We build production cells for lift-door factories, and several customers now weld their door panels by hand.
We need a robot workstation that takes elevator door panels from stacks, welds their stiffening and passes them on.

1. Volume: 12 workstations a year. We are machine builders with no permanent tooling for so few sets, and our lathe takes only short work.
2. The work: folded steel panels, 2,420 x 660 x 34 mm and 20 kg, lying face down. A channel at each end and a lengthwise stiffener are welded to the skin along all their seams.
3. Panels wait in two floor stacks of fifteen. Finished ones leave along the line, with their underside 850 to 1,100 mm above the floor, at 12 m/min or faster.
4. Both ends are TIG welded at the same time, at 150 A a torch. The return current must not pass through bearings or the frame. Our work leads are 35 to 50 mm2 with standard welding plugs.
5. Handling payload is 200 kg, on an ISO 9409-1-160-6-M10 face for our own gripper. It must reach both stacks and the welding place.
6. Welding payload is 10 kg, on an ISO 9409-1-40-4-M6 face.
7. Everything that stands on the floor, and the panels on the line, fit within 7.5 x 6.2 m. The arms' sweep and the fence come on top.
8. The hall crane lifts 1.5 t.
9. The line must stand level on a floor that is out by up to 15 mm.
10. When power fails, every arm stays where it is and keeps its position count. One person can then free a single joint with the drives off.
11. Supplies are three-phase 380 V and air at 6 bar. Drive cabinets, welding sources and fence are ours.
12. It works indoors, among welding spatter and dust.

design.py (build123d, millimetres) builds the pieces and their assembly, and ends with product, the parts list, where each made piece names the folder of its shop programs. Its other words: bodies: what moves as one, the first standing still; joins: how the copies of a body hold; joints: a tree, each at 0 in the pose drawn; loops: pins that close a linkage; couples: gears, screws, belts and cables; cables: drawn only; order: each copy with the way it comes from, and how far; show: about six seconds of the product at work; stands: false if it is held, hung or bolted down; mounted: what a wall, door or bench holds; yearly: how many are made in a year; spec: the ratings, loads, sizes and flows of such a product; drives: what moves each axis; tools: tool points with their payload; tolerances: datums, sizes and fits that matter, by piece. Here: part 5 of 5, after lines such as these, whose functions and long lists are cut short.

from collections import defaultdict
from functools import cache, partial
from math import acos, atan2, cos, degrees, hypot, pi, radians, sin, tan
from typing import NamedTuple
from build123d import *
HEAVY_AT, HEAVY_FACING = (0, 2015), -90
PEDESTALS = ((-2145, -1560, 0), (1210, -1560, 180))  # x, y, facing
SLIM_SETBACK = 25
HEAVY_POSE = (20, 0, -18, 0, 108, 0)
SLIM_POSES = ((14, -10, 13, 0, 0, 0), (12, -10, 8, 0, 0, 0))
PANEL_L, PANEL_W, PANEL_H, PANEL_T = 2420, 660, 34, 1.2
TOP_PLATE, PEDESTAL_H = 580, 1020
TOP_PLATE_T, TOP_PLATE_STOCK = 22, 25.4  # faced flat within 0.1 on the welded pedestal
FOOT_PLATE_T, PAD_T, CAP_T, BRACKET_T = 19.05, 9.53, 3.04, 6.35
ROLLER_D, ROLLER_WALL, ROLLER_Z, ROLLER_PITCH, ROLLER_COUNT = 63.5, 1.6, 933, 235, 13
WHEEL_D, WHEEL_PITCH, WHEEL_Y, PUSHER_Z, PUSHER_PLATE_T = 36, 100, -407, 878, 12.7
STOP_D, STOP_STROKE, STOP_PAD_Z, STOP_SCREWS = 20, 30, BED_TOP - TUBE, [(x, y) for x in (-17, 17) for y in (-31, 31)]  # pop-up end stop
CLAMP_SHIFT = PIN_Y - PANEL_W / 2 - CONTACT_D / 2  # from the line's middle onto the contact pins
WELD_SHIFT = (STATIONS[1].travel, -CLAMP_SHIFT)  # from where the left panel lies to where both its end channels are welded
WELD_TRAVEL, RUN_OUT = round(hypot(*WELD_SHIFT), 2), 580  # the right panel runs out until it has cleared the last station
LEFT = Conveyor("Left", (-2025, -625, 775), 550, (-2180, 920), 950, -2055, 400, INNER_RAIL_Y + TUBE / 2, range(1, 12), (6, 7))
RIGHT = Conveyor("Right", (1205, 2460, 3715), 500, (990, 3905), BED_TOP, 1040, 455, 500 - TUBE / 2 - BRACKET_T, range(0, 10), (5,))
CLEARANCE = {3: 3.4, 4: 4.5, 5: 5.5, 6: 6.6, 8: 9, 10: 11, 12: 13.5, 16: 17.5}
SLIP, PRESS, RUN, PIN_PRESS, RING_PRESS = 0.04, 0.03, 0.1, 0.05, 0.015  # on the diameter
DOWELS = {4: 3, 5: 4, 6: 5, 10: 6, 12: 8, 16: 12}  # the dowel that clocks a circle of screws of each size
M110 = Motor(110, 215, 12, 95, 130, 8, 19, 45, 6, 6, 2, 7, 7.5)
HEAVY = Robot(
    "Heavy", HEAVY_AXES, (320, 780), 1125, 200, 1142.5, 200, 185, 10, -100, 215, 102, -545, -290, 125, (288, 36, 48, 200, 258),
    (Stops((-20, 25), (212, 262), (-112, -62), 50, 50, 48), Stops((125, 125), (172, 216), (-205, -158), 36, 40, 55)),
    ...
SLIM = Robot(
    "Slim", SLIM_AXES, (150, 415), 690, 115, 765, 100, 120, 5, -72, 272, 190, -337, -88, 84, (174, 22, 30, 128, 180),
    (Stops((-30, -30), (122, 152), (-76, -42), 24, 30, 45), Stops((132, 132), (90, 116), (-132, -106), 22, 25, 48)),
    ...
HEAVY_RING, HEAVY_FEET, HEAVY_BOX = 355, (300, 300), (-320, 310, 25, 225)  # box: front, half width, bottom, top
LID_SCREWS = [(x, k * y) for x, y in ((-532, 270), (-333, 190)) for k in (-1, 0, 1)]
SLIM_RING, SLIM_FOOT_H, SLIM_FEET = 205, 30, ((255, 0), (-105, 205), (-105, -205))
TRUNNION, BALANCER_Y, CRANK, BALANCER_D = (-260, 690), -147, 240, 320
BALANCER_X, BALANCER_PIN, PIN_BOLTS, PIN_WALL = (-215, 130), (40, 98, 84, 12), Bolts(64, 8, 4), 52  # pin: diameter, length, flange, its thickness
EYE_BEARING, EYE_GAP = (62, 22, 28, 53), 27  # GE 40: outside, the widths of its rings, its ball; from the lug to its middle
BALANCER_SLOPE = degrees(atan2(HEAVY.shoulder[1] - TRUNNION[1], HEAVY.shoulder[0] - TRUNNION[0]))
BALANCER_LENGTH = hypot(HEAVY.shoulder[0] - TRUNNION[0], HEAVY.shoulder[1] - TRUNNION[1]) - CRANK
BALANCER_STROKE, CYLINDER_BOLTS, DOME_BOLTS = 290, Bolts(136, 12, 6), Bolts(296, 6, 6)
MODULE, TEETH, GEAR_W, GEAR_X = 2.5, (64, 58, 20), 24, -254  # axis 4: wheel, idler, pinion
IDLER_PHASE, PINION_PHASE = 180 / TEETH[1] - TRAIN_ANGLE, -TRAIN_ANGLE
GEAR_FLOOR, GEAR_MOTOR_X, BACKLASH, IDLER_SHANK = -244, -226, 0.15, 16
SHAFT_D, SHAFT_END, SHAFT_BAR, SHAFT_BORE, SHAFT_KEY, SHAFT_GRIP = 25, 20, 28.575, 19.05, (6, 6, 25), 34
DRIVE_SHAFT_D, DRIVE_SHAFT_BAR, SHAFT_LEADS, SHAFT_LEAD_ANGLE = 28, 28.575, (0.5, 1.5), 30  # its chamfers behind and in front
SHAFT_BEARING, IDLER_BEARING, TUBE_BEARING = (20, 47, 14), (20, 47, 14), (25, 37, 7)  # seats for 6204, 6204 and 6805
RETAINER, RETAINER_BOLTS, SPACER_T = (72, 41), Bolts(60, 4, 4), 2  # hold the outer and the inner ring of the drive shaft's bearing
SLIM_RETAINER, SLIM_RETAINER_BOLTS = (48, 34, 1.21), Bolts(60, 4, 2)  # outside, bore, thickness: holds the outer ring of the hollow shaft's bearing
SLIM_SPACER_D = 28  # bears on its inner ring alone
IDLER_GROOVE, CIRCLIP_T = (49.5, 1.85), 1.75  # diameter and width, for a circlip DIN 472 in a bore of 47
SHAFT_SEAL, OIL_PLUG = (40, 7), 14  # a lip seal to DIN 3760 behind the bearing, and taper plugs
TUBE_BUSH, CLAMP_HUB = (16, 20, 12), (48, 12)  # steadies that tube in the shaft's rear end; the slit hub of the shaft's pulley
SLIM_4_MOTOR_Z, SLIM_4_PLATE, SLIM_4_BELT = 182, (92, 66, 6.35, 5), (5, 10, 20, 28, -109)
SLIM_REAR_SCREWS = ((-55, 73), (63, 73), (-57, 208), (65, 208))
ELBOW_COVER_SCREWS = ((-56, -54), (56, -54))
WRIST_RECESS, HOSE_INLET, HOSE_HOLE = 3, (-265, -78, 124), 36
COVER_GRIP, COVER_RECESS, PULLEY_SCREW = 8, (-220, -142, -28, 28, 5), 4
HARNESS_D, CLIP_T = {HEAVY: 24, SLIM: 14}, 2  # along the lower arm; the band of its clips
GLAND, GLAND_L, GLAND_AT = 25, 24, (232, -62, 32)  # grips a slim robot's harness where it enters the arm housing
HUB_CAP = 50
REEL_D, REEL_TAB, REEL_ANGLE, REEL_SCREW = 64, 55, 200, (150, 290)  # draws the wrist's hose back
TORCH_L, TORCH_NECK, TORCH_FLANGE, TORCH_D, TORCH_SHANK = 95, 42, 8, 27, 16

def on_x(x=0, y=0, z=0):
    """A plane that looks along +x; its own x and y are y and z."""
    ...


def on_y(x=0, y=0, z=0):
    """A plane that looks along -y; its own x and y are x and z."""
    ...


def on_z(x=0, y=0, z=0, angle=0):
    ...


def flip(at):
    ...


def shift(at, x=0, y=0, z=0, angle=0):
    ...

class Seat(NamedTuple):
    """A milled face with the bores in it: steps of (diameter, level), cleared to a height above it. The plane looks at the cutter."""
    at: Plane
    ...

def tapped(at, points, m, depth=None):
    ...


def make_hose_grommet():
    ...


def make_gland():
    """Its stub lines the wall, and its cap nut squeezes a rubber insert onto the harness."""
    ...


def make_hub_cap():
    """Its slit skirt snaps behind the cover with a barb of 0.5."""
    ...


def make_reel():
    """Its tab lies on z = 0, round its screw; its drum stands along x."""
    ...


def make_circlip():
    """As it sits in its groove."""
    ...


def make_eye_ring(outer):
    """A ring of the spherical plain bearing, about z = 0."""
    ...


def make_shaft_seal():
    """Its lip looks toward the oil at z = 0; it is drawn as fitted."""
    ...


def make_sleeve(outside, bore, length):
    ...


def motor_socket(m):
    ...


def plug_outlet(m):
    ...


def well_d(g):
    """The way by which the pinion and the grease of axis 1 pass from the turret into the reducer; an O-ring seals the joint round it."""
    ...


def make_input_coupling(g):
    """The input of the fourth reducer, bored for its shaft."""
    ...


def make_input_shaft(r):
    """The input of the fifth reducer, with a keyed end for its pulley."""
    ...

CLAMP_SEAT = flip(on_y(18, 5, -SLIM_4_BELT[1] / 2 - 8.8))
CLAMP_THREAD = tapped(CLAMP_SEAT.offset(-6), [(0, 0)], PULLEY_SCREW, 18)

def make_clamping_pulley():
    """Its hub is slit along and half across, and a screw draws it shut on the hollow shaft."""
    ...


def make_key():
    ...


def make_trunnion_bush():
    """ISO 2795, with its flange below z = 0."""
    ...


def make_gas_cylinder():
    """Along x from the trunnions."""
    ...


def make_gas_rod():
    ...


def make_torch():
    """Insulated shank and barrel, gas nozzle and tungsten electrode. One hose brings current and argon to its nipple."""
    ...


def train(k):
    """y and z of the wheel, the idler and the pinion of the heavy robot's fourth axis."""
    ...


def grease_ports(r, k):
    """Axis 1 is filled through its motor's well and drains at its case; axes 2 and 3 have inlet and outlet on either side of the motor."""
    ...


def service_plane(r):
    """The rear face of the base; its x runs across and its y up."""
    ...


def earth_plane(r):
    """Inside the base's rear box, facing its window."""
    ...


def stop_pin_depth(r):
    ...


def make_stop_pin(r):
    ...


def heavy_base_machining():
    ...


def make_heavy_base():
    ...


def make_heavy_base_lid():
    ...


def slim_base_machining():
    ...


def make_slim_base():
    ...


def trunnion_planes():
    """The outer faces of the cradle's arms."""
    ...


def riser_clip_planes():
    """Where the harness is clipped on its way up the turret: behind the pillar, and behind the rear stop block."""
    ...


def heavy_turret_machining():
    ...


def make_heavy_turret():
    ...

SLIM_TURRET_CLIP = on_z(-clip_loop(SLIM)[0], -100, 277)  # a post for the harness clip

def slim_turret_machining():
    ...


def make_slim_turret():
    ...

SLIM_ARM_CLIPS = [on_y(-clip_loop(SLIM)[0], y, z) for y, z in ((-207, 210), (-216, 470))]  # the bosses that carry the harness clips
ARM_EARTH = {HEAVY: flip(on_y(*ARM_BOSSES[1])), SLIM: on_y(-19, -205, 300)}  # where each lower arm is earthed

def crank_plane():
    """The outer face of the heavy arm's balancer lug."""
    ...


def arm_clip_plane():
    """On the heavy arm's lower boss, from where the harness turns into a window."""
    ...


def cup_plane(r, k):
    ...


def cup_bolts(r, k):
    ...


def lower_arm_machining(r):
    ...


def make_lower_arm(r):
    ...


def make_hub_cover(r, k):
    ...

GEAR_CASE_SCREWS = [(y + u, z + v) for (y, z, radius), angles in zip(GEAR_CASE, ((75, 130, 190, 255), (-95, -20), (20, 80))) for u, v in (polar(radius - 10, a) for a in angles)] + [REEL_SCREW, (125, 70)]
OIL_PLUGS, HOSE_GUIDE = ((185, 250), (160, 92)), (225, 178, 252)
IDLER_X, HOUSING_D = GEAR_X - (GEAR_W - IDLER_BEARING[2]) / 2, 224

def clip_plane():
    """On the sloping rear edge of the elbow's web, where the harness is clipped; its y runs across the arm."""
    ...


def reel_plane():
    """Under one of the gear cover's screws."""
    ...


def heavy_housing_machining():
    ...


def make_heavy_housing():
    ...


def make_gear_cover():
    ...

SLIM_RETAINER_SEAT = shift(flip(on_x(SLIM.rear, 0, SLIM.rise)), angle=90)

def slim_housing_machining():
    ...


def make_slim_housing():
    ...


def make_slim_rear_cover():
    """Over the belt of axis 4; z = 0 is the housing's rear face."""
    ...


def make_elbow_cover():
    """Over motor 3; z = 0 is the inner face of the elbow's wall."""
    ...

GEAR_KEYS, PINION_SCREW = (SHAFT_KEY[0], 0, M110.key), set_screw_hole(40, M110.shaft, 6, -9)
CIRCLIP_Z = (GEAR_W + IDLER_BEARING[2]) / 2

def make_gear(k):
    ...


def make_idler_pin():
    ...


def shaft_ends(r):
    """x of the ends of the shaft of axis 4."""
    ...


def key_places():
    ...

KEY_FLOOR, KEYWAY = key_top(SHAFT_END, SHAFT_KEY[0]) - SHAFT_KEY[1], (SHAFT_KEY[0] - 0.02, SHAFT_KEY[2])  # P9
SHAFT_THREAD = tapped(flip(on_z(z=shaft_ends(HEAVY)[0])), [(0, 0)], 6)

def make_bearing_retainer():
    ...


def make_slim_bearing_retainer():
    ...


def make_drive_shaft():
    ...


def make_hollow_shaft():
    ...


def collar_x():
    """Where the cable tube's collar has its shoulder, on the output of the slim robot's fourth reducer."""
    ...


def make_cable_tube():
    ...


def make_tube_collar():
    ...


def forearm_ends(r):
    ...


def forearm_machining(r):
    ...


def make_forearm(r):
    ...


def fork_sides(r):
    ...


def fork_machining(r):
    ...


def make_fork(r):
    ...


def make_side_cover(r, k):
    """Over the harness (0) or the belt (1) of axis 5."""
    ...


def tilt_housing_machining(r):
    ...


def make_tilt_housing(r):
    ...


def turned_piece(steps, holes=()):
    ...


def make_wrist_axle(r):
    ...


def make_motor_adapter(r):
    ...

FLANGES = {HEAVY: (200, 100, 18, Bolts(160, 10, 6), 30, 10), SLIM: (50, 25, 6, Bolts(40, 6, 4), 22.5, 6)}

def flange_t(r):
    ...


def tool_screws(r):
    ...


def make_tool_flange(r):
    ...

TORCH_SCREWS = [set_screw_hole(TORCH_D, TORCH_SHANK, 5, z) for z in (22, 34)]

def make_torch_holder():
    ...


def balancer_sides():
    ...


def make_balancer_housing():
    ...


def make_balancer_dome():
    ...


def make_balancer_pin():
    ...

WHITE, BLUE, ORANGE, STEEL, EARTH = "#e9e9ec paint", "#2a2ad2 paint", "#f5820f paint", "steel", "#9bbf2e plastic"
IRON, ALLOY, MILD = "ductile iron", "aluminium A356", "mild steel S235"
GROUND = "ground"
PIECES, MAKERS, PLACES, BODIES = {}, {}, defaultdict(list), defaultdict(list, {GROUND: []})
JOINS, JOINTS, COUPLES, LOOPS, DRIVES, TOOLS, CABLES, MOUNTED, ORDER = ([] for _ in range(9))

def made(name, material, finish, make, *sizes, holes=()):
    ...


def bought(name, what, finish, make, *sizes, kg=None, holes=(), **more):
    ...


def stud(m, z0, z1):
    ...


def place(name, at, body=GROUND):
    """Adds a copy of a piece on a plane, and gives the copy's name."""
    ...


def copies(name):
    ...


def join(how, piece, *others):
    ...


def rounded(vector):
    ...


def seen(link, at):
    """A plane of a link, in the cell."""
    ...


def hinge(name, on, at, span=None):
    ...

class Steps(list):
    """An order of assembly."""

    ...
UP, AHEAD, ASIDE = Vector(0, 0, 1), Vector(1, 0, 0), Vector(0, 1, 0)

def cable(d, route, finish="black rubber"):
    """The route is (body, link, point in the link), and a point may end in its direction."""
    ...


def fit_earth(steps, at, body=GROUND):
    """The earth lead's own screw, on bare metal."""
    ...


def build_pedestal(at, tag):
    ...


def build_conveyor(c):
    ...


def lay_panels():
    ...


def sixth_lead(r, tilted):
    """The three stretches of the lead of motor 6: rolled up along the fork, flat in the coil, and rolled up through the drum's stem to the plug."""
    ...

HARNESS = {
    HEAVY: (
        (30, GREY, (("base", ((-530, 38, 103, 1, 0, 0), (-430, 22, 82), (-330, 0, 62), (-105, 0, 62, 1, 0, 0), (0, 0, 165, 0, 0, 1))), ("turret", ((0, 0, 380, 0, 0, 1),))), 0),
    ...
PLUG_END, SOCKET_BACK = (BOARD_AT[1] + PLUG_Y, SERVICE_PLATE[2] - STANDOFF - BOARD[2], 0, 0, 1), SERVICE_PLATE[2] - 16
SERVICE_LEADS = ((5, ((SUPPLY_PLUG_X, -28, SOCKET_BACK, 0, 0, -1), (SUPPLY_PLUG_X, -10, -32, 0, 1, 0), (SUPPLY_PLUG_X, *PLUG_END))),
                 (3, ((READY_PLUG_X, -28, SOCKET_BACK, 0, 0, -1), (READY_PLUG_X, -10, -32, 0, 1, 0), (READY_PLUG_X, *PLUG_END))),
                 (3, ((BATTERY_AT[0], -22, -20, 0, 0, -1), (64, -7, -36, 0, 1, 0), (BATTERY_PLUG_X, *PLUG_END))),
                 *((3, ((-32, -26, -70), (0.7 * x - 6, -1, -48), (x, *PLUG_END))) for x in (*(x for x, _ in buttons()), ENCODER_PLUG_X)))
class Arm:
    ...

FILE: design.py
    def wrist(self):
        r, w, steps, tilt, cartridge = self.r, self.r.wrist, Steps(), Steps(), Steps()
        left, right = (seen(self.fork, at) for at in fork_sides(r))
        ahead, sixth, fifth = self.cases[5][0].z_dir, r.axes[5], r.axes[4]

        cartridge.put(self.piece("motor adapter", "aluminium 6061-T6", "aluminium", make_motor_adapter, self.motors[5][0], 5, r))
        self.direct_motor(cartridge, 5)
        housing = tilt.put(self.piece("tilt housing", ALLOY, WHITE, make_tilt_housing, self.tilt, 5, r))
        _, outer = tilt.put(self.bearing(6008 if r is HEAVY else 6802, w.bearing, flip(seen(self.tilt, on_y(0, -w.half))), self.body[4], self.body[5]), left.z_dir, 20)
        join("press", outer, housing)
        tilt.group(f"{self.tag} motor cartridge", cartridge, ahead, sixth.motor.length + 10)
        fork = steps.put(self.piece("wrist fork", ALLOY, WHITE, make_fork, self.fork, 4, r))
        if r is HEAVY:
            inlet, grommet = seen(self.fork, on_z(*HOSE_INLET)), bought("Hose grommet", "rubber grommet with strain relief for a 30 mm hose", "black rubber", make_hose_grommet, material="rubber")
            join("press", steps.put(place(grommet, inlet, self.body[4]), inlet.z_dir, 20), fork)
        steps.group(f"{self.tag} tilt body", tilt, seen(self.fork, on_x()).z_dir, 2 * w.crotch)
        self.output_dowel(steps, 4, housing)

        joint = hinge(f"{self.tag} input 5", self.body[4], flip(self.cases[4][0]))
        shaft = place(self.gear_part(4, "input shaft", make_input_shaft, r, share=0.03), self.cases[4][0], joint)
        steps.put(self.reducers[4] + [shaft], right.z_dir, fifth.gear.length + 5)
        self.geared(4, joint, shaft)
        self.case_screws(steps, 4)
        self.output_screws(steps, 4)
        steps.put(self.piece("wrist axle", "steel C45", "blackened steel", make_wrist_axle, flip(left), 4, r), left.z_dir, 60)
        steps.screws(left.offset(w.axle[1]), w.axle_bolts.points, w.axle_bolts.m, w.axle[1], self.body[4])
        self.cable_coil(steps)
        wheel = seen(self.fork, flip(on_y(0, w.belt[4])))
        big = self.pulley(steps, w.belt, 1, fifth.motor.shaft, fifth.motor.key, wheel, joint)
        self.belt_motor(steps, 4, w.plate, w.belt, wheel, joint, big)
        for k, (name, at) in enumerate((("harness cover", left), ("belt cover", right))):
            steps.put(self.piece(name, "PA12", WHITE, make_side_cover, at, 4, r, k), at.z_dir, 60)
            steps.cover_screws(at, w.cover_screws, w.cover_m, self.body[4])

        face = self.outputs[5][0].offset(sixth.gear.length)
        dowelled = Steps()
        flange = dowelled.put(self.piece("tool flange", "steel C45", "zinc steel", make_tool_flange, face, 6, r))
        self.output_dowel(dowelled, 5, flange)
        if sixth.gear.through:
            aside = Steps()
            aside.put(self.reducers[5])
            aside.group(f"{self.tag} flange", dowelled, ahead, 10)
            self.output_screws(aside, 5)
            steps.group(f"{self.tag} last reducer", aside, ahead, sixth.gear.length)
            self.case_screws(steps, 5, sixth.wall)
        else:
            self.sealed_reducer(steps, 5, sixth.gear.length)
            self.case_screws(steps, 5, sixth.wall)
            steps.group(f"{self.tag} flange", dowelled, ahead, 10)
            self.output_screws(steps, 5, flange_t(r) - FLANGES[r][2])
        tool = face.offset(flange_t(r))
        TOOLS.append({"on": flange, "at": rounded(tool.origin), "payload_kg": r.payload})
        if r is SLIM:
            steps.put(place(made("Torch holder", "aluminium 6061-T6", "aluminium", make_torch_holder, holes=TORCH_SCREWS), tool, self.body[6]), ahead, 10)
            steps.screws(tool.offset(TORCH_FLANGE), tool_screws(r), 6, TORCH_FLANGE, self.body[6], 8)
            steps.put(place(bought("Torch", "straight TIG machine torch, 150 A, gas cooled, insulated", "white plastic", make_torch, kg=0.15, material="brass"), tool, self.body[6]), ahead, 35)
            for hole in TORCH_SCREWS:
                steps.set_screw(tool, hole, TORCH_SHANK - RUN, self.body[6], 5)
        return steps

    def fourth_axis(self, steps, housing):
        """Forearm, reducer and shaft go in from the front, the gears or the belt from behind."""
        r, aside, g = self.r, Steps(), self.r.axes[3].gear
        middle = seen(self.housing, on_x(z=r.rise))
        ahead, joint, body = middle.z_dir, hinge(f"{self.tag} input 4", self.body[3], middle), self.body[3]
        keyed = shift(middle, angle=90)
        coupling = place(self.gear_part(3, "input", make_input_coupling, g, share=0.03), keyed.offset(r.nose), joint)
        aside.put(self.reducers[3] + [coupling] * (r is HEAVY))
        self.geared(3, joint, coupling)
        if r is SLIM:
            liner, end = Steps(), flip(seen(self.forearm, on_x(collar_x())))
            tube = liner.put(place(made("Cable tube", "stainless steel 304", STEEL, make_cable_tube), end, self.body[4]))
            collar = liner.put(place(made("Tube collar", "aluminium 6061-T6", "aluminium", make_tube_collar), end, self.body[4]), ahead, 20)
            join("glue", collar, tube)
            aside.group(f"{self.tag} cable tube", liner, ahead, r.nose - r.rear + 90)
            join("press", collar, self.reducers[3][1])
        dowelled, bolts = Steps(), r.wrist.bolts
        forearm = dowelled.put(self.piece("forearm", IRON if r is HEAVY else ALLOY, WHITE, make_forearm, self.forearm, 4, r))
        self.output_dowel(dowelled, 3, forearm)
        dowelled.dowel(seen(self.forearm, on_x(forearm_ends(r)[1], bolts.circle / 2)), DOWELS[bolts.m], forearm, self.body[4])
        aside.group(f"{self.tag} forearm casting", dowelled, ahead, 20)
        self.output_screws(aside, 3)
        on_shaft, shaft = seen(self.housing, on_z(z=r.rise)), Steps()
        rod = place(made("Drive shaft", "steel C45", STEEL, make_drive_shaft) if r is HEAVY else made("Hollow shaft", MILD, STEEL, make_hollow_shaft), middle, joint)
        if r is HEAVY:
            shaft.put(rod)
        else:
            # The wave generator comes loose: it stands on the anvil while the shaft is pressed in, and both then slide into the flexspline
            shaft.put(coupling)
            shaft.put(rod, -ahead, SHAFT_GRIP + 5)
            bore, d, length = TUBE_BUSH
            bush = bought("Tube bush", f"plain bearing bush, oiled bronze, {bore} x {d} x {length}", "brass", turned_piece, ([(d + PIN_PRESS, 0, length)], [(bore, 0, length)]), material="phosphor bronze")
            join("press", rod, shaft.put(place(bush, middle.offset(shaft_ends(r)[0]), joint), -ahead, 20), coupling)
            aside.group(f"{self.tag} shaft", shaft, -ahead, r.nose - r.rear + 60)
        steps.group(f"{self.tag} forearm", aside, ahead, r.nose - r.rear + 40)
        self.case_screws(steps, 3)
        if r is SLIM:
            inner, outer = steps.put(self.bearing(6805, TUBE_BEARING, middle.offset(r.rear), joint, body), -ahead, 60)
            join("press", inner, rod)
            join("press", outer, housing)
            seat, bolts = seen(self.housing, SLIM_RETAINER_SEAT), SLIM_RETAINER_BOLTS
            steps.put(self.piece("bearing retainer", "steel DC01", "blackened steel", make_slim_bearing_retainer, seat, 3), -ahead, 60)
            steps.screws(seat.offset(SLIM_RETAINER[2]), bolts.points, bolts.m, SLIM_RETAINER[2], body, kind=" with thread lock")
            spacer = bought("Bearing spacer", f"spacer washer for an inner ring, {SHAFT_D} x {SLIM_SPACER_D} x {SPACER_T}", STEEL, make_sleeve, SLIM_SPACER_D, SHAFT_D + RUN, SPACER_T, material="steel")
            steps.put(place(spacer, seat, joint), -ahead, 35)
            rear = seen(self.housing, flip(on_x(r.rear)))
            wheel = flip(middle.offset(SLIM_4_BELT[4]))
            pitch, width, _, teeth, _ = SLIM_4_BELT
            name = bought("Clamping pulley", f"toothed pulley {pitch}M, {teeth} teeth, {width} wide, with slit clamping hub", "blackened steel", make_clamping_pulley, holes=[CLAMP_THREAD], material="steel")
            join("clamp", big := steps.put(place(name, wheel, joint), -ahead, 35), rod)
            steps.screws(seen(wheel.location, CLAMP_SEAT), [(0, 0)], PULLEY_SCREW, 6, joint, 10)
            self.belt_motor(steps, 3, SLIM_4_PLATE, SLIM_4_BELT, wheel, joint, big)
            steps.put(self.piece("rear cover", "PA12", WHITE, make_slim_rear_cover, rear, 3), -ahead, 60)
            steps.cover_screws(rear, [(y, -z) for y, z in SLIM_REAR_SCREWS], 4, body)
            return

        seal = bought("Shaft seal", "radial lip seal DIN 3760 A {} x {} x {}".format(DRIVE_SHAFT_D, *SHAFT_SEAL), "black rubber", make_shaft_seal, material="rubber FKM")
        join("press", steps.put(place(seal, middle.offset(GEAR_FLOOR + SHAFT_BEARING[2] + 1), body), -ahead, 70), housing)
        inner, outer = shaft.put(self.bearing(6204, SHAFT_BEARING, middle.offset(GEAR_FLOOR), joint, body), -ahead, 60)
        key = bought("Parallel key", "parallel key DIN 6885 A {}x{}x{}".format(*SHAFT_KEY), STEEL, make_key)
        join("press", rod, inner, shaft.put(place(key, shift(on_shaft, key_places()[1], 0, KEY_FLOOR), joint), on_shaft.z_dir, 10))
        steps.group(f"{self.tag} shaft", shaft, -ahead, r.nose - r.rear + 40)  # pushed home by its bearing's outer ring
        join("press", outer, housing)
        floor = flip(middle.offset(GEAR_FLOOR))
        steps.put(place(made("Bearing retainer", "steel DC01", "blackened steel", make_bearing_retainer), floor, body), -ahead, 50)
        steps.screws(floor.offset(CAP_T), RETAINER_BOLTS.points, RETAINER_BOLTS.m, CAP_T, body)
        spacer = bought("Shaft spacer", f"support washer DIN 988 S {SHAFT_END} x {DRIVE_SHAFT_D} x {SPACER_T}", STEEL, make_sleeve, DRIVE_SHAFT_D, SHAFT_END + RUN, SPACER_T, material="steel")
        steps.put(place(spacer, floor, joint), -ahead, 50)
        join("press", steps.put(place(key, shift(on_shaft, key_places()[0], 0, KEY_FLOOR), joint), on_shaft.z_dir, 10), rod)
        planes = [seen(self.housing, flip(on_x(GEAR_X, *train(k)))) for k in range(3)]
        gears = [made(name, "alloy steel 42CrMo4", STEEL, make_gear, k, holes=[PINION_SCREW] * (k == 2)) for k, name in enumerate(("Gear wheel", "Idler gear", "Pinion"))]
        wheel = steps.put(place(gears[0], shift(planes[0], angle=-90), joint), -ahead, 50)
        washer = bought("End washer", "shaft end washer 6.6 x 28 x 3", "blackened steel", make_sleeve, 28, CLEARANCE[SHAFT_THREAD.d], 3, material="steel")
        steps.put(place(washer, planes[0].offset(GEAR_W), joint), -ahead, 20)
        steps.screws(planes[0].offset(GEAR_W + 3), [(0, 0)], SHAFT_THREAD.d, 3, joint)
        idler_joint, idling, driving = hinge(f"{self.tag} idler", body, planes[1]), Steps(), Steps()
        idler = idling.put(place(gears[1], shift(planes[1], angle=IDLER_PHASE), idler_joint))
        boss = planes[1].offset(GEAR_X - IDLER_X)
        inner, outer = idling.put(self.bearing(6204, IDLER_BEARING, boss, body, idler_joint), -ahead, 25)
        join("press", outer, idler)
        circlip = bought("Circlip", f"internal circlip DIN 472 {IDLER_BEARING[1]} x {CIRCLIP_T}", "blackened steel", make_circlip, material="spring steel", flexible=True)
        idling.put(place(circlip, planes[1].offset(CIRCLIP_Z), idler_joint), -ahead, 15)
        steps.group("idler", idling, -ahead, 50)
        join("press", steps.put(place(made("Idler pin", "steel C45", STEEL, make_idler_pin), boss, body), -ahead, 60), housing, inner)
        rotor_joint = self.motor(3, driving, PINION_PHASE)
        on_rotor = shift(self.motors[3][0], z=GEAR_MOTOR_X - GEAR_X, angle=PINION_PHASE)
        pinion = driving.put(place(gears[2], on_rotor, rotor_joint), -ahead, 60)
        driving.set_screw(on_rotor, PINION_SCREW, M110.shaft, rotor_joint, 8)
        steps.group(f"{self.tag} motor 4", driving, ahead, 60)
        self.motor_screws(steps, 3)
        COUPLES.extend([{"follows": idler_joint, "drive": joint, "ratio": TEETH[0] / TEETH[1], "between": [idler, wheel]},
                        {"follows": rotor_joint, "drive": idler_joint, "ratio": -TEETH[1] / TEETH[2], "between": [pinion, idler]}])
        lid = seen(self.housing, on_x(r.rear - BRACKET_T))  # it closes the oil bath with liquid flange sealant, which isn't drawn
        steps.put(place(made("Gear cover", "aluminium 5052-H32", WHITE, make_gear_cover), lid, body), -ahead, 20)
        steps.screws(flip(lid), [(y, -z) for y, z in GEAR_CASE_SCREWS if (y, z) != REEL_SCREW], 8, BRACKET_T, body)
        tab = seen(self.housing, reel_plane())
        steps.put(place(bought("Hose reel", "spring retractor reel, 30 N, 0.5 m of cord", "#d4d4d8 plastic", make_reel, kg=0.3, material="steel"), tab, body), -ahead, 20)
        steps.screws(tab.offset(3), [(0, 0)], 8, BRACKET_T + 3, body)
        # The case tilts with the arm, so it has no vent: over 1 l of oil, its air rises by 0.2 bar when 50 K warm, and the lip seals bear 0.5
        steps.plugs(self.housing, [tapped(on_x(GEAR_FLOOR + 14), OIL_PLUGS, OIL_PLUG)], body)
        steps.clip(seen(self.housing, clip_plane()), r, body)

    def balancer(self, steps):
        aside, (x, z), tag = Steps(), TRUNNION, self.tag
        can = self.turret * Pos(x, BALANCER_Y, z) * Rot(0, -BALANCER_SLOPE, 0)
        pivot, ahead, unit = flip(seen(can, on_y())), seen(can, on_x()).z_dir, f"gas spring balancer cylinder, pulling, 24 kN, stroke {BALANCER_STROKE}"
        swing, rod = hinge(f"{tag} balancer", self.body[1], pivot, [-25, 25]), f"{tag} balancer rod"
        housing = aside.put(place(made("Balancer housing", ALLOY, WHITE, make_balancer_housing), Plane(can), swing))
        for side in balancer_sides():
            bush = bought("Trunnion bush", "flanged plain bearing bush, oiled bronze, 40 x 46 x 40, flange 52 x 3", "brass", make_trunnion_bush, material="phosphor bronze")
            join("press", aside.put(place(bush, flip(seen(can, side)), swing), seen(can, side).z_dir, 50), housing)
        front = [tapped(on_x(BALANCER_X[1] - 20), CYLINDER_BOLTS.points, CYLINDER_BOLTS.m)]
        _, gas_rod = aside.put([place(bought("Balancer cylinder", unit, "grey paint", make_gas_cylinder, kg=30, holes=front), Plane(can), swing),
                                place(bought("Balancer rod", unit, "chrome", make_gas_rod, kg=11), Plane(can), rod)], -ahead, 650)
        aside.screws(seen(can, on_x(BALANCER_X[1])), CYLINDER_BOLTS.points, CYLINDER_BOLTS.m, 20, swing)
        eye, bearing = seen(can, on_y(BALANCER_LENGTH)), "spherical plain bearing GE 40 UK-2RS, PTFE-lined and sealed, 277 kN"
        _, race_ring = aside.put([place(bought(f"Eye bearing {which} ring", bearing, STEEL, make_eye_ring, which == "outer", material="steel"), eye, body)
                                  for which, body in (("inner", self.body[2]), ("outer", rod))], eye.z_dir, 30)
        join("press", race_ring, gas_rod)
        back = seen(can, flip(on_x(BALANCER_X[0])))
        aside.put(place(made("Balancer dome", "PA12", WHITE, make_balancer_dome), back, swing), -ahead, 60)
        aside.cover_screws(back, DOME_BOLTS.points, DOME_BOLTS.m, swing)
        steps.group("balancer", aside, -ahead, 600)
        crank = seen(self.lower, crank_plane())  # the eye's bearing floats on its pin, so that the rod takes no side load
        for at, body in [(seen(self.turret, at), self.body[1]) for at in trunnion_planes()] + [(crank, self.body[2])]:
            steps.put(place(made("Balancer pin", "alloy steel 42CrMo4", "blackened steel", make_balancer_pin), flip(at), body), at.z_dir, BALANCER_PIN[1] + 5)
            steps.screws(at.offset(BALANCER_PIN[3]), PIN_BOLTS.points, PIN_BOLTS.m, BALANCER_PIN[3], body)
        JOINTS.append({"name": rod, "type": "slide", "on": swing, "moves": rod, "at": rounded(pivot.origin), "axis": rounded(ahead), "range": [-2, BALANCER_STROKE]})
        LOOPS.append({"between": [rod, self.body[2]], "at": rounded(crank.offset(-PIN_WALL - EYE_GAP).origin), "axis": rounded(pivot.z_dir)})

    def build(self):
        r, steps, turret, heavy = self.r, Steps(), Steps(), self.r is HEAVY
        base = steps.put(self.piece("base", IRON, WHITE, make_heavy_base if heavy else make_slim_base, self.base, 0))
        steps.put(self.reducers[0], UP, 40)
        self.case_screws(steps, 0)
        first = r.axes[0].gear
        steps.o_ring(shift(self.outputs[0][0], first.offset, 0, first.length), well_d(first), self.body[1], 10)
        casting = turret.put(self.piece("turret", IRON, WHITE, make_heavy_turret if heavy else make_slim_turret, self.turret, 1))
        radius, d, outside, low, ear = r.stop_pin
        pin = turret.put(self.piece("stop pin", "alloy steel 42CrMo4", "zinc steel", make_stop_pin, seen(self.turret, on_z(radius, 0, ear)), 1, r), -UP, stop_pin_depth(r) + 5)
        sleeve = bought(f"{r.name} stop sleeve", f"polyurethane rubber buffer sleeve, 95 Shore A, {d} x {outside} x {outside}", "black rubber", make_sleeve, outside, d - 0.5, outside, material="rubber")
        join("press", pin, casting, turret.put(place(sleeve, seen(self.turret, on_z(radius, 0, low)), self.body[1]), -UP, outside + 5))
        self.output_dowel(turret, 0, casting)  # the turret's face on the reducer takes liquid flange sealant, which isn't drawn
        turret.plugs(self.turret, grease_ports(r, 0) + grease_ports(r, 1), self.body[1])
        self.buffers(turret, 1, self.turret, self.body[1])
        if not heavy:
            turret.clip(seen(self.turret, SLIM_TURRET_CLIP), r, self.body[1])
        steps.group(f"{self.tag} turret", turret, UP, 150)
        self.output_screws(steps, 0)
        self.direct_motor(steps, 0)
        out = self.cases[1][0].z_dir
        self.sealed_reducer(steps, 1, 150)
        self.case_screws(steps, 1)
        self.direct_motor(steps, 1)
        dowelled = Steps()
        arm = dowelled.put(self.piece("lower arm", IRON, WHITE, make_lower_arm, self.lower, 2, r))
        for k in (1, 2):
            self.output_dowel(dowelled, k, arm)
        steps.group(f"{self.tag} lower arm", dowelled, out, 100)
        self.output_screws(steps, 1, r.cups[0][0])

        elbow = Steps()
        housing = elbow.put(self.piece("arm housing", IRON if heavy else ALLOY, WHITE, make_heavy_housing if heavy else make_slim_housing, self.housing, 3))
        self.buffers(elbow, 2, self.housing, self.body[3])
        elbow.plugs(self.housing, grease_ports(r, 2), self.body[3])
        self.sealed_reducer(elbow, 2, 130)
        self.case_screws(elbow, 2)
        self.direct_motor(elbow, 2)
        if not heavy:
            wall = flip(self.cases[2][0].offset(-30))
            elbow.put(self.piece("elbow cover", "PA12", WHITE, make_elbow_cover, wall, 3), wall.z_dir, 190)
            elbow.cover_screws(wall, ELBOW_COVER_SCREWS, 5, self.body[3])
            gland = bought("Harness gland", f"split cable gland M{GLAND} x 1.5 with strain relief, for {HARNESS_D[r]} mm", "grey plastic", make_gland, material="PA6", threads=stud(GLAND, 0, -10))
            elbow.put(place(gland, seen(self.housing, on_y(*GLAND_AT)), self.body[3]), out, 12)
        self.fourth_axis(elbow, housing)
        steps.group(f"{self.tag} upper arm", elbow, -out, 100)
        self.output_screws(steps, 2, r.cups[1][0])
        for k, name in enumerate(("shoulder cover", "elbow hub cover")):
            at, bolts = seen(self.lower, cup_plane(r, k)), cup_bolts(r, k)
            cover = steps.put(self.piece(name, "steel DC01", WHITE, make_hub_cover, at, 2, r, k), out, 80)
            steps.screws(at.offset(CAP_T), bolts.points, bolts.m, CAP_T, self.body[2], 1.6 * bolts.m)
            if not heavy:
                cap = bought("Hub cap", f"domed blanking cap for a {HUB_CAP} mm hole", "white plastic", make_hub_cap, material="LDPE")
                join("snap", steps.put(place(cap, at.offset(CAP_T), self.body[2]), out, 10), cover)

        w, neck = r.wrist, seen(self.forearm, on_x(forearm_ends(r)[1]))
        steps.group(f"{self.tag} wrist", self.wrist(), neck.z_dir, 30)
        steps.screws(flip(neck.offset(-2.2 * w.bolts.m)), w.bolts.points, w.bolts.m, 2.2 * w.bolts.m, self.body[4], sideways=80)
        self.service_plate(steps)
        fit_earth(steps, seen(self.lower, ARM_EARTH[r]), self.body[2])
        for at in [arm_clip_plane()] if heavy else SLIM_ARM_CLIPS:
            steps.clip(seen(self.lower, at), r, self.body[2])
        if heavy:
            for at in riser_clip_planes():
                steps.clip(seen(self.turret, at), r, self.body[1])
            self.balancer(steps)
            lid = seen(self.base, on_z(z=HEAVY_BOX[3]))
            steps.put(self.piece("base lid", "aluminium 5052-H32", WHITE, make_heavy_base_lid, lid, 0), seen(self.base, on_x()).z_dir * -1, 250)
            steps.screws(lid.offset(BRACKET_T), LID_SCREWS, 6, BRACKET_T)
            MOUNTED.append(base)  # by eight floor anchors, which belong to the site
        cell = Steps()
        cell.group(f"{self.tag} robot", steps, UP, 100)
        if not heavy:
            cell.screws(seen(self.base, on_z(z=SLIM_FOOT_H)), SLIM_FEET, 16, SLIM_FOOT_H, thread=TOP_PLATE_T + 2, sideways=200)
        ORDER.extend(cell)
        self.harness()

    def harness(self):
        links = {"base": (self.base, 0), "turret": (self.turret, 1), "lower": (self.lower, 2), "housing": (self.housing, 3), "fork": (self.fork, 4), "tilt": (self.tilt, 5)}
        for d, finish, legs, motor in HARNESS[self.r] + sixth_lead(self.r, self.pose[4]):
            route = [(self.body[links[link][1]], links[link][0], p) for link, points in legs for p in points]
            if motor:
                (at, body), m = self.motors[motor - 1], self.r.axes[motor - 1].motor
                route.append((body, at.location, (*plug_outlet(m), 0, 0, -1) if self.plugged(motor - 1) else (*motor_socket(m), -1, 0, 0)))
            cable(d, route, finish)
        panel = seen(self.base, service_plane(self.r)).location
        for d, points in SERVICE_LEADS:
            cable(d, [(GROUND, panel, p) for p in points])
        stud_at = seen(self.base, earth_plane(self.r)).location
        cable(4, [(GROUND, panel, (-4, -22, SOCKET_BACK, 0, 0, -1)), (GROUND, panel, (6, -24, -65)), (GROUND, stud_at, (-34, -4, 24)), (GROUND, stud_at, (-5, 0, 2, 1, 0, -0.2))], EARTH)


def build_cell():
    for n, (x, y, facing) in enumerate(PEDESTALS, 1):
        build_pedestal(on_z(x, y, 0, facing), f"pedestal {n}")
    for conveyor in (LEFT, RIGHT):
        build_conveyor(conveyor)
    Arm(HEAVY, "heavy", on_z(*HEAVY_AT, 0, HEAVY_FACING), HEAVY_POSE).build()
    for tag, (x, y, facing), pose in zip(("left", "right"), PEDESTALS, SLIM_POSES):
        Arm(SLIM, tag, shift(on_z(x, y, PEDESTAL_H, facing), -SLIM_SETBACK), pose).build()
    lay_panels()


def register_tolerances():
    """The milled bores that centre a reducer, a motor or a wrist are gauged on the machine, and recut to H7."""
    castings = {"Heavy base": heavy_base_machining(), "Heavy turret": heavy_turret_machining(), "Heavy arm housing": heavy_housing_machining(),
                "Slim base": slim_base_machining(), "Slim turret": slim_turret_machining(), "Slim arm housing": slim_housing_machining()}
    sizes = set()
    for r in (HEAVY, SLIM):
        castings |= {f"{r.name} lower arm": lower_arm_machining(r), f"{r.name} forearm": forearm_machining(r),
                     f"{r.name} wrist fork": fork_machining(r), f"{r.name} tilt housing": tilt_housing_machining(r)}
        sizes |= {r.wrist.spigot, r.axes[5].gear.d, *(d for axis in r.axes for d in (axis.gear.pilot, axis.gear.hub, axis.motor.pilot))}
    return {name: {"features": [{"at": rounded(f.at.from_local_coords((d / 2, 0, z - 2))), "size": "H7"} for f in features if isinstance(f, Seat) for d, z in f.mouths if d in sizes]}
            for name, features in castings.items()}


def posed(heavy, left, right):
    return {f"{tag} axis {k}": q - q0 for tag, angles, drawn in zip(("heavy", "left", "right"), (heavy, left, right), (HEAVY_POSE, *SLIM_POSES))
            for k, (q, q0) in enumerate(zip(angles, drawn), 1)}


def rolled(travel):
    return round(degrees(2 * travel / ROLLER_D))


# At the three stations the torches weld the near half of each end channel and the stiffener's near flange; for the far half the heavy robot turns the panel end for end
PUSH = CLAMP_SHIFT - WHEEL_Y - WHEEL_D / 2 - PANEL_W / 2  # until the panel lies on the contact pins
WELD_POSES = (
    ((63.72, 61.57, -10.47, 9.77, 28.15, 0), (-65.83, 60.12, -7.47, -10.3, 26.62, 0)),
    ((63.72, 66.48, -12.62, 10.75, 25.43, 0), (-65.83, 65.08, -9.58, -11.44, 23.82, 0)),
    ((65.42, 72.81, -25.74, 12.85, 28.73, 0), (-67.41, 71.19, -22.34, -13.62, 27.0, 0)),
    ((66.95, 81.81, -43.81, 13.71, 34.24, 0), (-68.82, 79.6, -39.33, -14.57, 32.04, 0)),
    ((62.99, 85.39, -50.05, 21.51, 30.4, 0), (-64.76, 82.4, -44.05, -23.61, 27.63, 0)),
    ((62.99, 80.07, -46.1, 20.7, 31.68, 0), (-64.76, 77.3, -40.6, -22.41, 29.15, 0)))
PICK_POSES = ((-96, 27, -4, 0, 66, 0), (-96, 35, 2, 0, 53, -45), (-96, 43, 8, 0, 39, -90), (-96, 35, 2, 0, 53, -90), (-96, 27, -4, 0, 66, -90), (-96, 20, -10, 25, 80, -90))
WELDING = [posed(heavy, *slim) for heavy, slim in zip(PICK_POSES, WELD_POSES)]
SHOW = [
    {"move": {**WELDING[0], "left gearmotor": rolled(WELD_SHIFT[0]), "left panel": WELD_TRAVEL, "pusher": PUSH}, "seconds": 1.8},
    {"move": {**WELDING[1], "end stop": STOP_STROKE}, "seconds": 0.5},
    *({"move": pose, "seconds": 0.5, "steady": True} for pose in WELDING[2:]),
    {"move": {**posed((-16, 35, -11, 0, 65, 106), (40, 10, 5, 90, 20, -90), (-20, 10, 5, -90, 20, 90)), "pusher": 0, "end stop": 0}, "seconds": 1.7},
    {"move": {**posed(HEAVY_POSE, *SLIM_POSES), "right gearmotor": rolled(RUN_OUT), "right panel": RUN_OUT}, "seconds": 2.4}]

build_cell()

if __name__ == "__main__":
    assembly = Compound(children=[
        *copies("Floor plate"),  # Floor plate
        *copies("Column"),  # Column
        *copies("Rib"),  # Rib
        *copies("Top plate"),  # Top plate
        *copies("Dowel 10"),  # Dowel 10
        *copies("Left leg"),  # Left leg
        *copies("Foot plate"),  # Foot plate
        *copies("Left long tie"),  # Left long tie
        *copies("Left cross tie"),  # Left cross tie
        *copies("Table post"),  # Table post
        *copies("Table rail"),  # Table rail
        *copies("Table tie"),  # Table tie
        *copies("Valve pad"),  # Valve pad
        *copies("Left rail"),  # Left rail
        *copies("Rail cap"),  # Rail cap
        *copies("Rail bracket"),  # Rail bracket
        *copies("Inner rail"),  # Inner rail
        *copies("Bed tie"),  # Bed tie
        *copies("Axle lug"),  # Axle lug
        *copies("Axle strip"),  # Axle strip
        *copies("Guide pin"),  # Guide pin
        *copies("Gearmotor shelf"),  # Gearmotor shelf
        *copies("Gearmotor bracket"),  # Gearmotor bracket
        *copies("Lock nut"),  # Lock nut
        *copies("Levelling foot"),  # Levelling foot
        *copies("Conveyor socket"),  # Conveyor socket
        *copies("Screw M4x12"),  # Screw M4x12
        *copies("Earth tag"),  # Earth tag
        *copies("Screw M5x8"),  # Screw M5x8
        *copies("Gearmotor"),  # Gearmotor
        *copies("Gearmotor shaft"),  # Gearmotor shaft
        *copies("Washer M6"),  # Washer M6
        *copies("Screw M6x22"),  # Screw M6x22
        *copies("Jack screw"),  # Jack screw
        *copies("Jack nut"),  # Jack nut
        *copies("Drive pulley"),  # Drive pulley
        *copies("Set screw M4x6"),  # Set screw M4x6
        *copies("Pusher bar"),  # Pusher bar
        *copies("Pusher cylinder"),  # Pusher cylinder
        *copies("Pusher rods"),  # Pusher rods
        *copies("Screw M6x55"),  # Screw M6x55
        *copies("Pusher plate"),  # Pusher plate
        *copies("Pusher wheel"),  # Pusher wheel
        *copies("Pusher valve"),  # Pusher valve
        *copies("Screw M5x20"),  # Screw M5x20
        *copies("Wheel plate"),  # Wheel plate
        *copies("Insulator"),  # Insulator
        *copies("Contact pad"),  # Contact pad
        *copies("Cable lug"),  # Cable lug
        *copies("Contact pin"),  # Contact pin
        *copies("Screw M10x50"),  # Screw M10x50
        *copies("Weld socket"),  # Weld socket
        *copies("Stop pad"),  # Stop pad
        *copies("Stop cylinder"),  # Stop cylinder
        *copies("Stop rod"),  # Stop rod
        *copies("Photoelectric switch"),  # Photoelectric switch
        *copies("Left idle roller tube"),  # Left idle roller tube
        *copies("Left roller hub"),  # Left roller hub
        *copies("Roller cap"),  # Roller cap
        *copies("Left roller axle"),  # Left roller axle
        *copies("Left belted roller tube"),  # Left belted roller tube
        *copies("Left grooved head"),  # Left grooved head
        *copies("Axle shim"),  # Axle shim
        *copies("Screw M8x20"),  # Screw M8x20
        *copies("Left drive belt"),  # Left drive belt
        *copies("Roller belt"),  # Roller belt
        *copies("Right leg"),  # Right leg
        *copies("Right long tie"),  # Right long tie
        *copies("Right cross tie"),  # Right cross tie
        *copies("Right rail"),  # Right rail
        *copies("Bent guide pin"),  # Bent guide pin
        *copies("Shelf bearer"),  # Shelf bearer
        *copies("Switch tab"),  # Switch tab
        *copies("Right belted roller tube"),  # Right belted roller tube
        *copies("Right roller hub"),  # Right roller hub
        *copies("Right grooved head"),  # Right grooved head
        *copies("Right roller axle"),  # Right roller axle
        *copies("Right idle roller tube"),  # Right idle roller tube
        *copies("Right drive belt"),  # Right drive belt
        *copies("Heavy reducer 1 case"),  # Heavy reducer 1 case
        *copies("Heavy reducer 1 output"),  # Heavy reducer 1 output
        *copies("Heavy reducer 2 case"),  # Heavy reducer 2 case
        *copies("Heavy reducer 2 output"),  # Heavy reducer 2 output
        *copies("Heavy reducer 3 case"),  # Heavy reducer 3 case
        *copies("Heavy reducer 3 output"),  # Heavy reducer 3 output
        *copies("Heavy reducer 4 case"),  # Heavy reducer 4 case
        *copies("Heavy reducer 4 output"),  # Heavy reducer 4 output
        *copies("Heavy reducer 5 case"),  # Heavy reducer 5 case
        *copies("Heavy reducer 5 output"),  # Heavy reducer 5 output
        *copies("Heavy reducer 6 case"),  # Heavy reducer 6 case
        *copies("Heavy reducer 6 output"),  # Heavy reducer 6 output
        *copies("Heavy base"),  # Heavy base
        *copies("Screw M16x70"),  # Screw M16x70
        *copies("Grease plug"),  # Grease plug
        *copies("O-ring 62"),  # O-ring 62
        *copies("Heavy turret"),  # Heavy turret
        *copies("Heavy stop pin"),  # Heavy stop pin
        *copies("Heavy stop sleeve"),  # Heavy stop sleeve
        *copies("Dowel 12"),  # Dowel 12
        *copies("Oil plug"),  # Oil plug
        *copies("Buffer 50"),  # Buffer 50
        *copies("Screw M16x130"),  # Screw M16x130
        *copies("Motor 180 stator"),  # Motor 180 stator
        *copies("Motor 180 rotor"),  # Motor 180 rotor
        *copies("Motor 180 brake"),  # Motor 180 brake
        *copies("Motor 180 encoder"),  # Motor 180 encoder
        *copies("O-ring 117"),  # O-ring 117
        *copies("Heavy reducer 1 input gear"),  # Heavy reducer 1 input gear
        *copies("Screw M12x95"),  # Screw M12x95
        *copies("Screw M12x40"),  # Screw M12x40
        *copies("O-ring 328"),  # O-ring 328
        *copies("Heavy reducer 2 input gear"),  # Heavy reducer 2 input gear
        *copies("Screw M12x100"),  # Screw M12x100
        *copies("Heavy lower arm"),  # Heavy lower arm
        *copies("Screw M16x65"),  # Screw M16x65
        *copies("Heavy arm housing"),  # Heavy arm housing
        *copies("Buffer 40"),  # Buffer 40
        *copies("O-ring 273"),  # O-ring 273
        *copies("Screw M12x55"),  # Screw M12x55
        *copies("Heavy reducer 3 input gear"),  # Heavy reducer 3 input gear
        *copies("Screw M12x70"),  # Screw M12x70
        *copies("Heavy reducer 4 input"),  # Heavy reducer 4 input
        *copies("Heavy forearm"),  # Heavy forearm
        *copies("Dowel 8"),  # Dowel 8
        *copies("Dowel 6"),  # Dowel 6
        *copies("Drive shaft"),  # Drive shaft
        *copies("Screw M10x40"),  # Screw M10x40
        *copies("Shaft seal"),  # Shaft seal
        *copies("Bearing 6204 inner ring"),  # Bearing 6204 inner ring
        *copies("Bearing 6204 outer ring"),  # Bearing 6204 outer ring
        *copies("Parallel key"),  # Parallel key
        *copies("Bearing retainer"),  # Bearing retainer
        *copies("Screw M4x10"),  # Screw M4x10
        *copies("Shaft spacer"),  # Shaft spacer
        *copies("Gear wheel"),  # Gear wheel
        *copies("Idler gear"),  # Idler gear
        *copies("Pinion"),  # Pinion
        *copies("End washer"),  # End washer
        *copies("Screw M6x12"),  # Screw M6x12
        *copies("Circlip"),  # Circlip
        *copies("Idler pin"),  # Idler pin
        *copies("Motor 110 stator"),  # Motor 110 stator
        *copies("Motor 110 rotor"),  # Motor 110 rotor
        *copies("Motor 110 brake"),  # Motor 110 brake
        *copies("Motor 110 encoder"),  # Motor 110 encoder
        *copies("O-ring 98"),  # O-ring 98
        *copies("Set screw M6x8"),  # Set screw M6x8
        *copies("Screw M8x25"),  # Screw M8x25
        *copies("Gear cover"),  # Gear cover
        *copies("Hose reel"),  # Hose reel
        *copies("Screw M8x22"),  # Screw M8x22
        *copies("Harness clip"),  # Harness clip
        *copies("Screw M16x60"),  # Screw M16x60
        *copies("Heavy shoulder cover"),  # Heavy shoulder cover
        *copies("Heavy elbow hub cover"),  # Heavy elbow hub cover
        *copies("Heavy motor adapter"),  # Heavy motor adapter
        *copies("Motor 110 plug"),  # Motor 110 plug
        *copies("Heavy reducer 6 input gear"),  # Heavy reducer 6 input gear
        *copies("Screw M6x25"),  # Screw M6x25
        *copies("Heavy tilt housing"),  # Heavy tilt housing
        *copies("Bearing 6008 inner ring"),  # Bearing 6008 inner ring
        *copies("Bearing 6008 outer ring"),  # Bearing 6008 outer ring
        *copies("Heavy wrist fork"),  # Heavy wrist fork
        *copies("Hose grommet"),  # Hose grommet
        *copies("Heavy reducer 5 input shaft"),  # Heavy reducer 5 input shaft
        *copies("Screw M8x35"),  # Screw M8x35
        *copies("Screw M12x90"),  # Screw M12x90
        *copies("Heavy wrist axle"),  # Heavy wrist axle
        *copies("Heavy cable cassette"),  # Heavy cable cassette
        *copies("Heavy cable tie"),  # Heavy cable tie
        *copies("Heavy cable drum"),  # Heavy cable drum
        *copies("Pulley 8M 32 teeth"),  # Pulley 8M 32 teeth
        *copies("Heavy motor plate 5"),  # Heavy motor plate 5
        *copies("Pulley 8M 24 teeth"),  # Pulley 8M 24 teeth
        *copies("Heavy belt 5"),  # Heavy belt 5
        *copies("Heavy harness cover"),  # Heavy harness cover
        *copies("Limiter M6"),  # Limiter M6
        *copies("Screw M6x18"),  # Screw M6x18
        *copies("Heavy belt cover"),  # Heavy belt cover
        *copies("Heavy tool flange"),  # Heavy tool flange
        *copies("O-ring 121"),  # O-ring 121
        *copies("Screw M8x55"),  # Screw M8x55
        *copies("Screw M10x28"),  # Screw M10x28
        *copies("Service plate"),  # Service plate
        *copies("Socket"),  # Socket
        *copies("Encoder battery"),  # Encoder battery
        *copies("Screw M4x8"),  # Screw M4x8
        *copies("Standoff"),  # Standoff
        *copies("Brake board"),  # Brake board
        *copies("Screw M3x8"),  # Screw M3x8
        *copies("Button membrane"),  # Button membrane
        *copies("Button cover"),  # Button cover
        *copies("Screw M5x14"),  # Screw M5x14
        *copies("Balancer housing"),  # Balancer housing
        *copies("Trunnion bush"),  # Trunnion bush
        *copies("Balancer cylinder"),  # Balancer cylinder
        *copies("Balancer rod"),  # Balancer rod
        *copies("Eye bearing inner ring"),  # Eye bearing inner ring
        *copies("Eye bearing outer ring"),  # Eye bearing outer ring
        *copies("Balancer dome"),  # Balancer dome
        *copies("Balancer pin"),  # Balancer pin
        *copies("Heavy base lid"),  # Heavy base lid
        *copies("Screw M6x16"),  # Screw M6x16
        *copies("Slim reducer 1 case"),  # Slim reducer 1 case
        *copies("Slim reducer 1 output"),  # Slim reducer 1 output
        *copies("Slim reducer 2 case"),  # Slim reducer 2 case
        *copies("Slim reducer 2 output"),  # Slim reducer 2 output
        *copies("Slim reducer 3 case"),  # Slim reducer 3 case
        *copies("Slim reducer 3 output"),  # Slim reducer 3 output
        *copies("Slim reducer 4 case"),  # Slim reducer 4 case
        *copies("Slim reducer 4 output"),  # Slim reducer 4 output
        *copies("Slim reducer 5 case"),  # Slim reducer 5 case
        *copies("Slim reducer 5 output"),  # Slim reducer 5 output
        *copies("Slim reducer 6 case"),  # Slim reducer 6 case
        *copies("Slim reducer 6 output"),  # Slim reducer 6 output
        *copies("Slim base"),  # Slim base
        *copies("O-ring 38"),  # O-ring 38
        *copies("Slim turret"),  # Slim turret
        *copies("Slim stop pin"),  # Slim stop pin
        *copies("Slim stop sleeve"),  # Slim stop sleeve
        *copies("Buffer 30"),  # Buffer 30
        *copies("Slim harness clip"),  # Slim harness clip
        *copies("Screw M12x85"),  # Screw M12x85
        *copies("Motor 130 stator"),  # Motor 130 stator
        *copies("Motor 130 rotor"),  # Motor 130 rotor
        *copies("Motor 130 brake"),  # Motor 130 brake
        *copies("Motor 130 encoder"),  # Motor 130 encoder
        *copies("O-ring 113"),  # O-ring 113
        *copies("Slim reducer 1 input gear"),  # Slim reducer 1 input gear
        *copies("Screw M8x80"),  # Screw M8x80
        *copies("O-ring 185"),  # O-ring 185
        *copies("Slim reducer 2 input gear"),  # Slim reducer 2 input gear
        *copies("Screw M6x65"),  # Screw M6x65
        *copies("Slim lower arm"),  # Slim lower arm
        *copies("Screw M12x45"),  # Screw M12x45
        *copies("Slim arm housing"),  # Slim arm housing
        *copies("Buffer 25"),  # Buffer 25
        *copies("Motor 80 stator"),  # Motor 80 stator
        *copies("Motor 80 rotor"),  # Motor 80 rotor
        *copies("Motor 80 brake"),  # Motor 80 brake
        *copies("Motor 80 encoder"),  # Motor 80 encoder
        *copies("O-ring 73"),  # O-ring 73
        *copies("Slim reducer 3 input gear"),  # Slim reducer 3 input gear
        *copies("Screw M5x45"),  # Screw M5x45
        *copies("Slim elbow cover"),  # Slim elbow cover
        *copies("Limiter M5"),  # Limiter M5
        *copies("Screw M5x18"),  # Screw M5x18
        *copies("Harness gland"),  # Harness gland
        *copies("Slim reducer 4 input"),  # Slim reducer 4 input
        *copies("Cable tube"),  # Cable tube
        *copies("Tube collar"),  # Tube collar
        *copies("Slim forearm"),  # Slim forearm
        *copies("Dowel 5"),  # Dowel 5
        *copies("Hollow shaft"),  # Hollow shaft
        *copies("Tube bush"),  # Tube bush
        *copies("Bearing 6805 inner ring"),  # Bearing 6805 inner ring
        *copies("Bearing 6805 outer ring"),  # Bearing 6805 outer ring
        *copies("Slim bearing retainer"),  # Slim bearing retainer
        *copies("Screw M4x8 with thread lock"),  # Screw M4x8 with thread lock
        *copies("Bearing spacer"),  # Bearing spacer
        *copies("Clamping pulley"),  # Clamping pulley
        *copies("Screw M4x16"),  # Screw M4x16
        *copies("Motor 60 plug"),  # Motor 60 plug
        *copies("Motor 60 stator"),  # Motor 60 stator
        *copies("Motor 60 rotor"),  # Motor 60 rotor
        *copies("Motor 60 brake"),  # Motor 60 brake
        *copies("Motor 60 encoder"),  # Motor 60 encoder
        *copies("Slim motor plate 4"),  # Slim motor plate 4
        *copies("Screw M5x12"),  # Screw M5x12
        *copies("Pulley 5M 20 teeth"),  # Pulley 5M 20 teeth
        *copies("Slim belt 4"),  # Slim belt 4
        *copies("Slim rear cover"),  # Slim rear cover
        *copies("Limiter M4"),  # Limiter M4
        *copies("Screw M10x35"),  # Screw M10x35
        *copies("Slim shoulder cover"),  # Slim shoulder cover
        *copies("Hub cap"),  # Hub cap
        *copies("Slim elbow hub cover"),  # Slim elbow hub cover
        *copies("Slim motor adapter"),  # Slim motor adapter
        *copies("Motor 40 plug"),  # Motor 40 plug
        *copies("Motor 40 stator"),  # Motor 40 stator
        *copies("Motor 40 rotor"),  # Motor 40 rotor
        *copies("Motor 40 brake"),  # Motor 40 brake
        *copies("Motor 40 encoder"),  # Motor 40 encoder
        *copies("Slim reducer 6 input gear"),  # Slim reducer 6 input gear
        *copies("Screw M3x12"),  # Screw M3x12
        *copies("Slim tilt housing"),  # Slim tilt housing
        *copies("Bearing 6802 inner ring"),  # Bearing 6802 inner ring
        *copies("Bearing 6802 outer ring"),  # Bearing 6802 outer ring
        *copies("Slim wrist fork"),  # Slim wrist fork
        *copies("Dowel 4"),  # Dowel 4
        *copies("Slim reducer 5 input shaft"),  # Slim reducer 5 input shaft
        *copies("Screw M4x14"),  # Screw M4x14
        *copies("Screw M5x40"),  # Screw M5x40
        *copies("Slim wrist axle"),  # Slim wrist axle
        *copies("Slim cable cassette"),  # Slim cable cassette
        *copies("Slim cable tie"),  # Slim cable tie
        *copies("Slim cable drum"),  # Slim cable drum
        *copies("Slim motor plate 5"),  # Slim motor plate 5
        *copies("Slim belt 5"),  # Slim belt 5
        *copies("Slim harness cover"),  # Slim harness cover
        *copies("Slim belt cover"),  # Slim belt cover
        *copies("Slim tool flange"),  # Slim tool flange
        *copies("Dowel 3"),  # Dowel 3
        *copies("Screw M4x35"),  # Screw M4x35
        *copies("Screw M4x28"),  # Screw M4x28
        *copies("Torch holder"),  # Torch holder
        *copies("Torch"),  # Torch
        *copies("Set screw M5x5"),  # Set screw M5x5
        *copies("Screw M16x55"),  # Screw M16x55
        *copies("Door panel"),  # Door panel
    ])

product = {
    "name": "Elevator door panel robot workstation",
    "yearly": 12,
    "pieces": PIECES,
    "bodies": dict(BODIES),
    "joins": JOINS,
    "joints": JOINTS,
    "couples": COUPLES,
    "loops": LOOPS,  # the balancer; it takes up to 5800 N m off the heavy robot's axis 2
    "drives": DRIVES,
    "tools": TOOLS,
    # Each robot's cabinet (380 V three-phase, left out) holds its six servo drives and the 24 V supply, and plugs into the socket on the base.
    #   Motor rails, 380 V: heavy 3 x 14 A and 3 x 6 A rated, slim 4.5, 6, 3, 1.2, 1.2 and 0.4 A; peaks are 2.5 times that. Each motor has one
    #   hybrid lead (phases, earth, brake, encoder) that branches from the harness and ends in its keyed socket; that of motor 6 is listed in three stretches, round, flat and round.
    #   Brake rails, 24 V, 3.8 A at most, each fused at 5 A on the brake board. The run feed comes through both safety contactors in series, and reaches
    #   the brakes only while the controller's brake output (24 V, 1 mA) is on. That output runs through the six drives' servo-ready contacts in series:
    #   the brakes lift once all drives hold torque, and fall when one trips or is disabled. An input reads back whether they are fed.
    #   The service feed is live only while the cabinet's key switch is turned, which locks out the drives, and a button lifts one brake. Diodes part the two feeds.
    #   Encoders: 5 V and data from their drives; the 3.6 V battery keeps their count through the board's fuse and diode.
    #   Earth: from the socket to a screw of its own in the base, and through each motor's lead.
    #   The works' air, at 6 bar, plugs into the valves.
    # Weld return, 150 A a torch: from the panel's edge through two copper contact pins and 35 mm2 leads to two bonded sockets, all insulated from the frame.
    # The cabinets' two-channel stop circuit opens two monitored contactors; either one cuts all drives and the brakes' run feed, so that the brakes fall.
    # The weld sources with their hoses to the torches, and the fence that keeps people from robots and belts, are left out like the cabinets.
    "cables": CABLES,
    "tolerances": register_tolerances(),
    "order": ORDER,
    "show": SHOW,
    "spec": {
        "grams": 3340000,
        "volts": 380,
        "mates": [["Heavy tool flange-1", "PCD 160"], ["Slim tool flange-1", "PCD 40"]]},
    "stands": False,
    "mounted": MOUNTED,
}
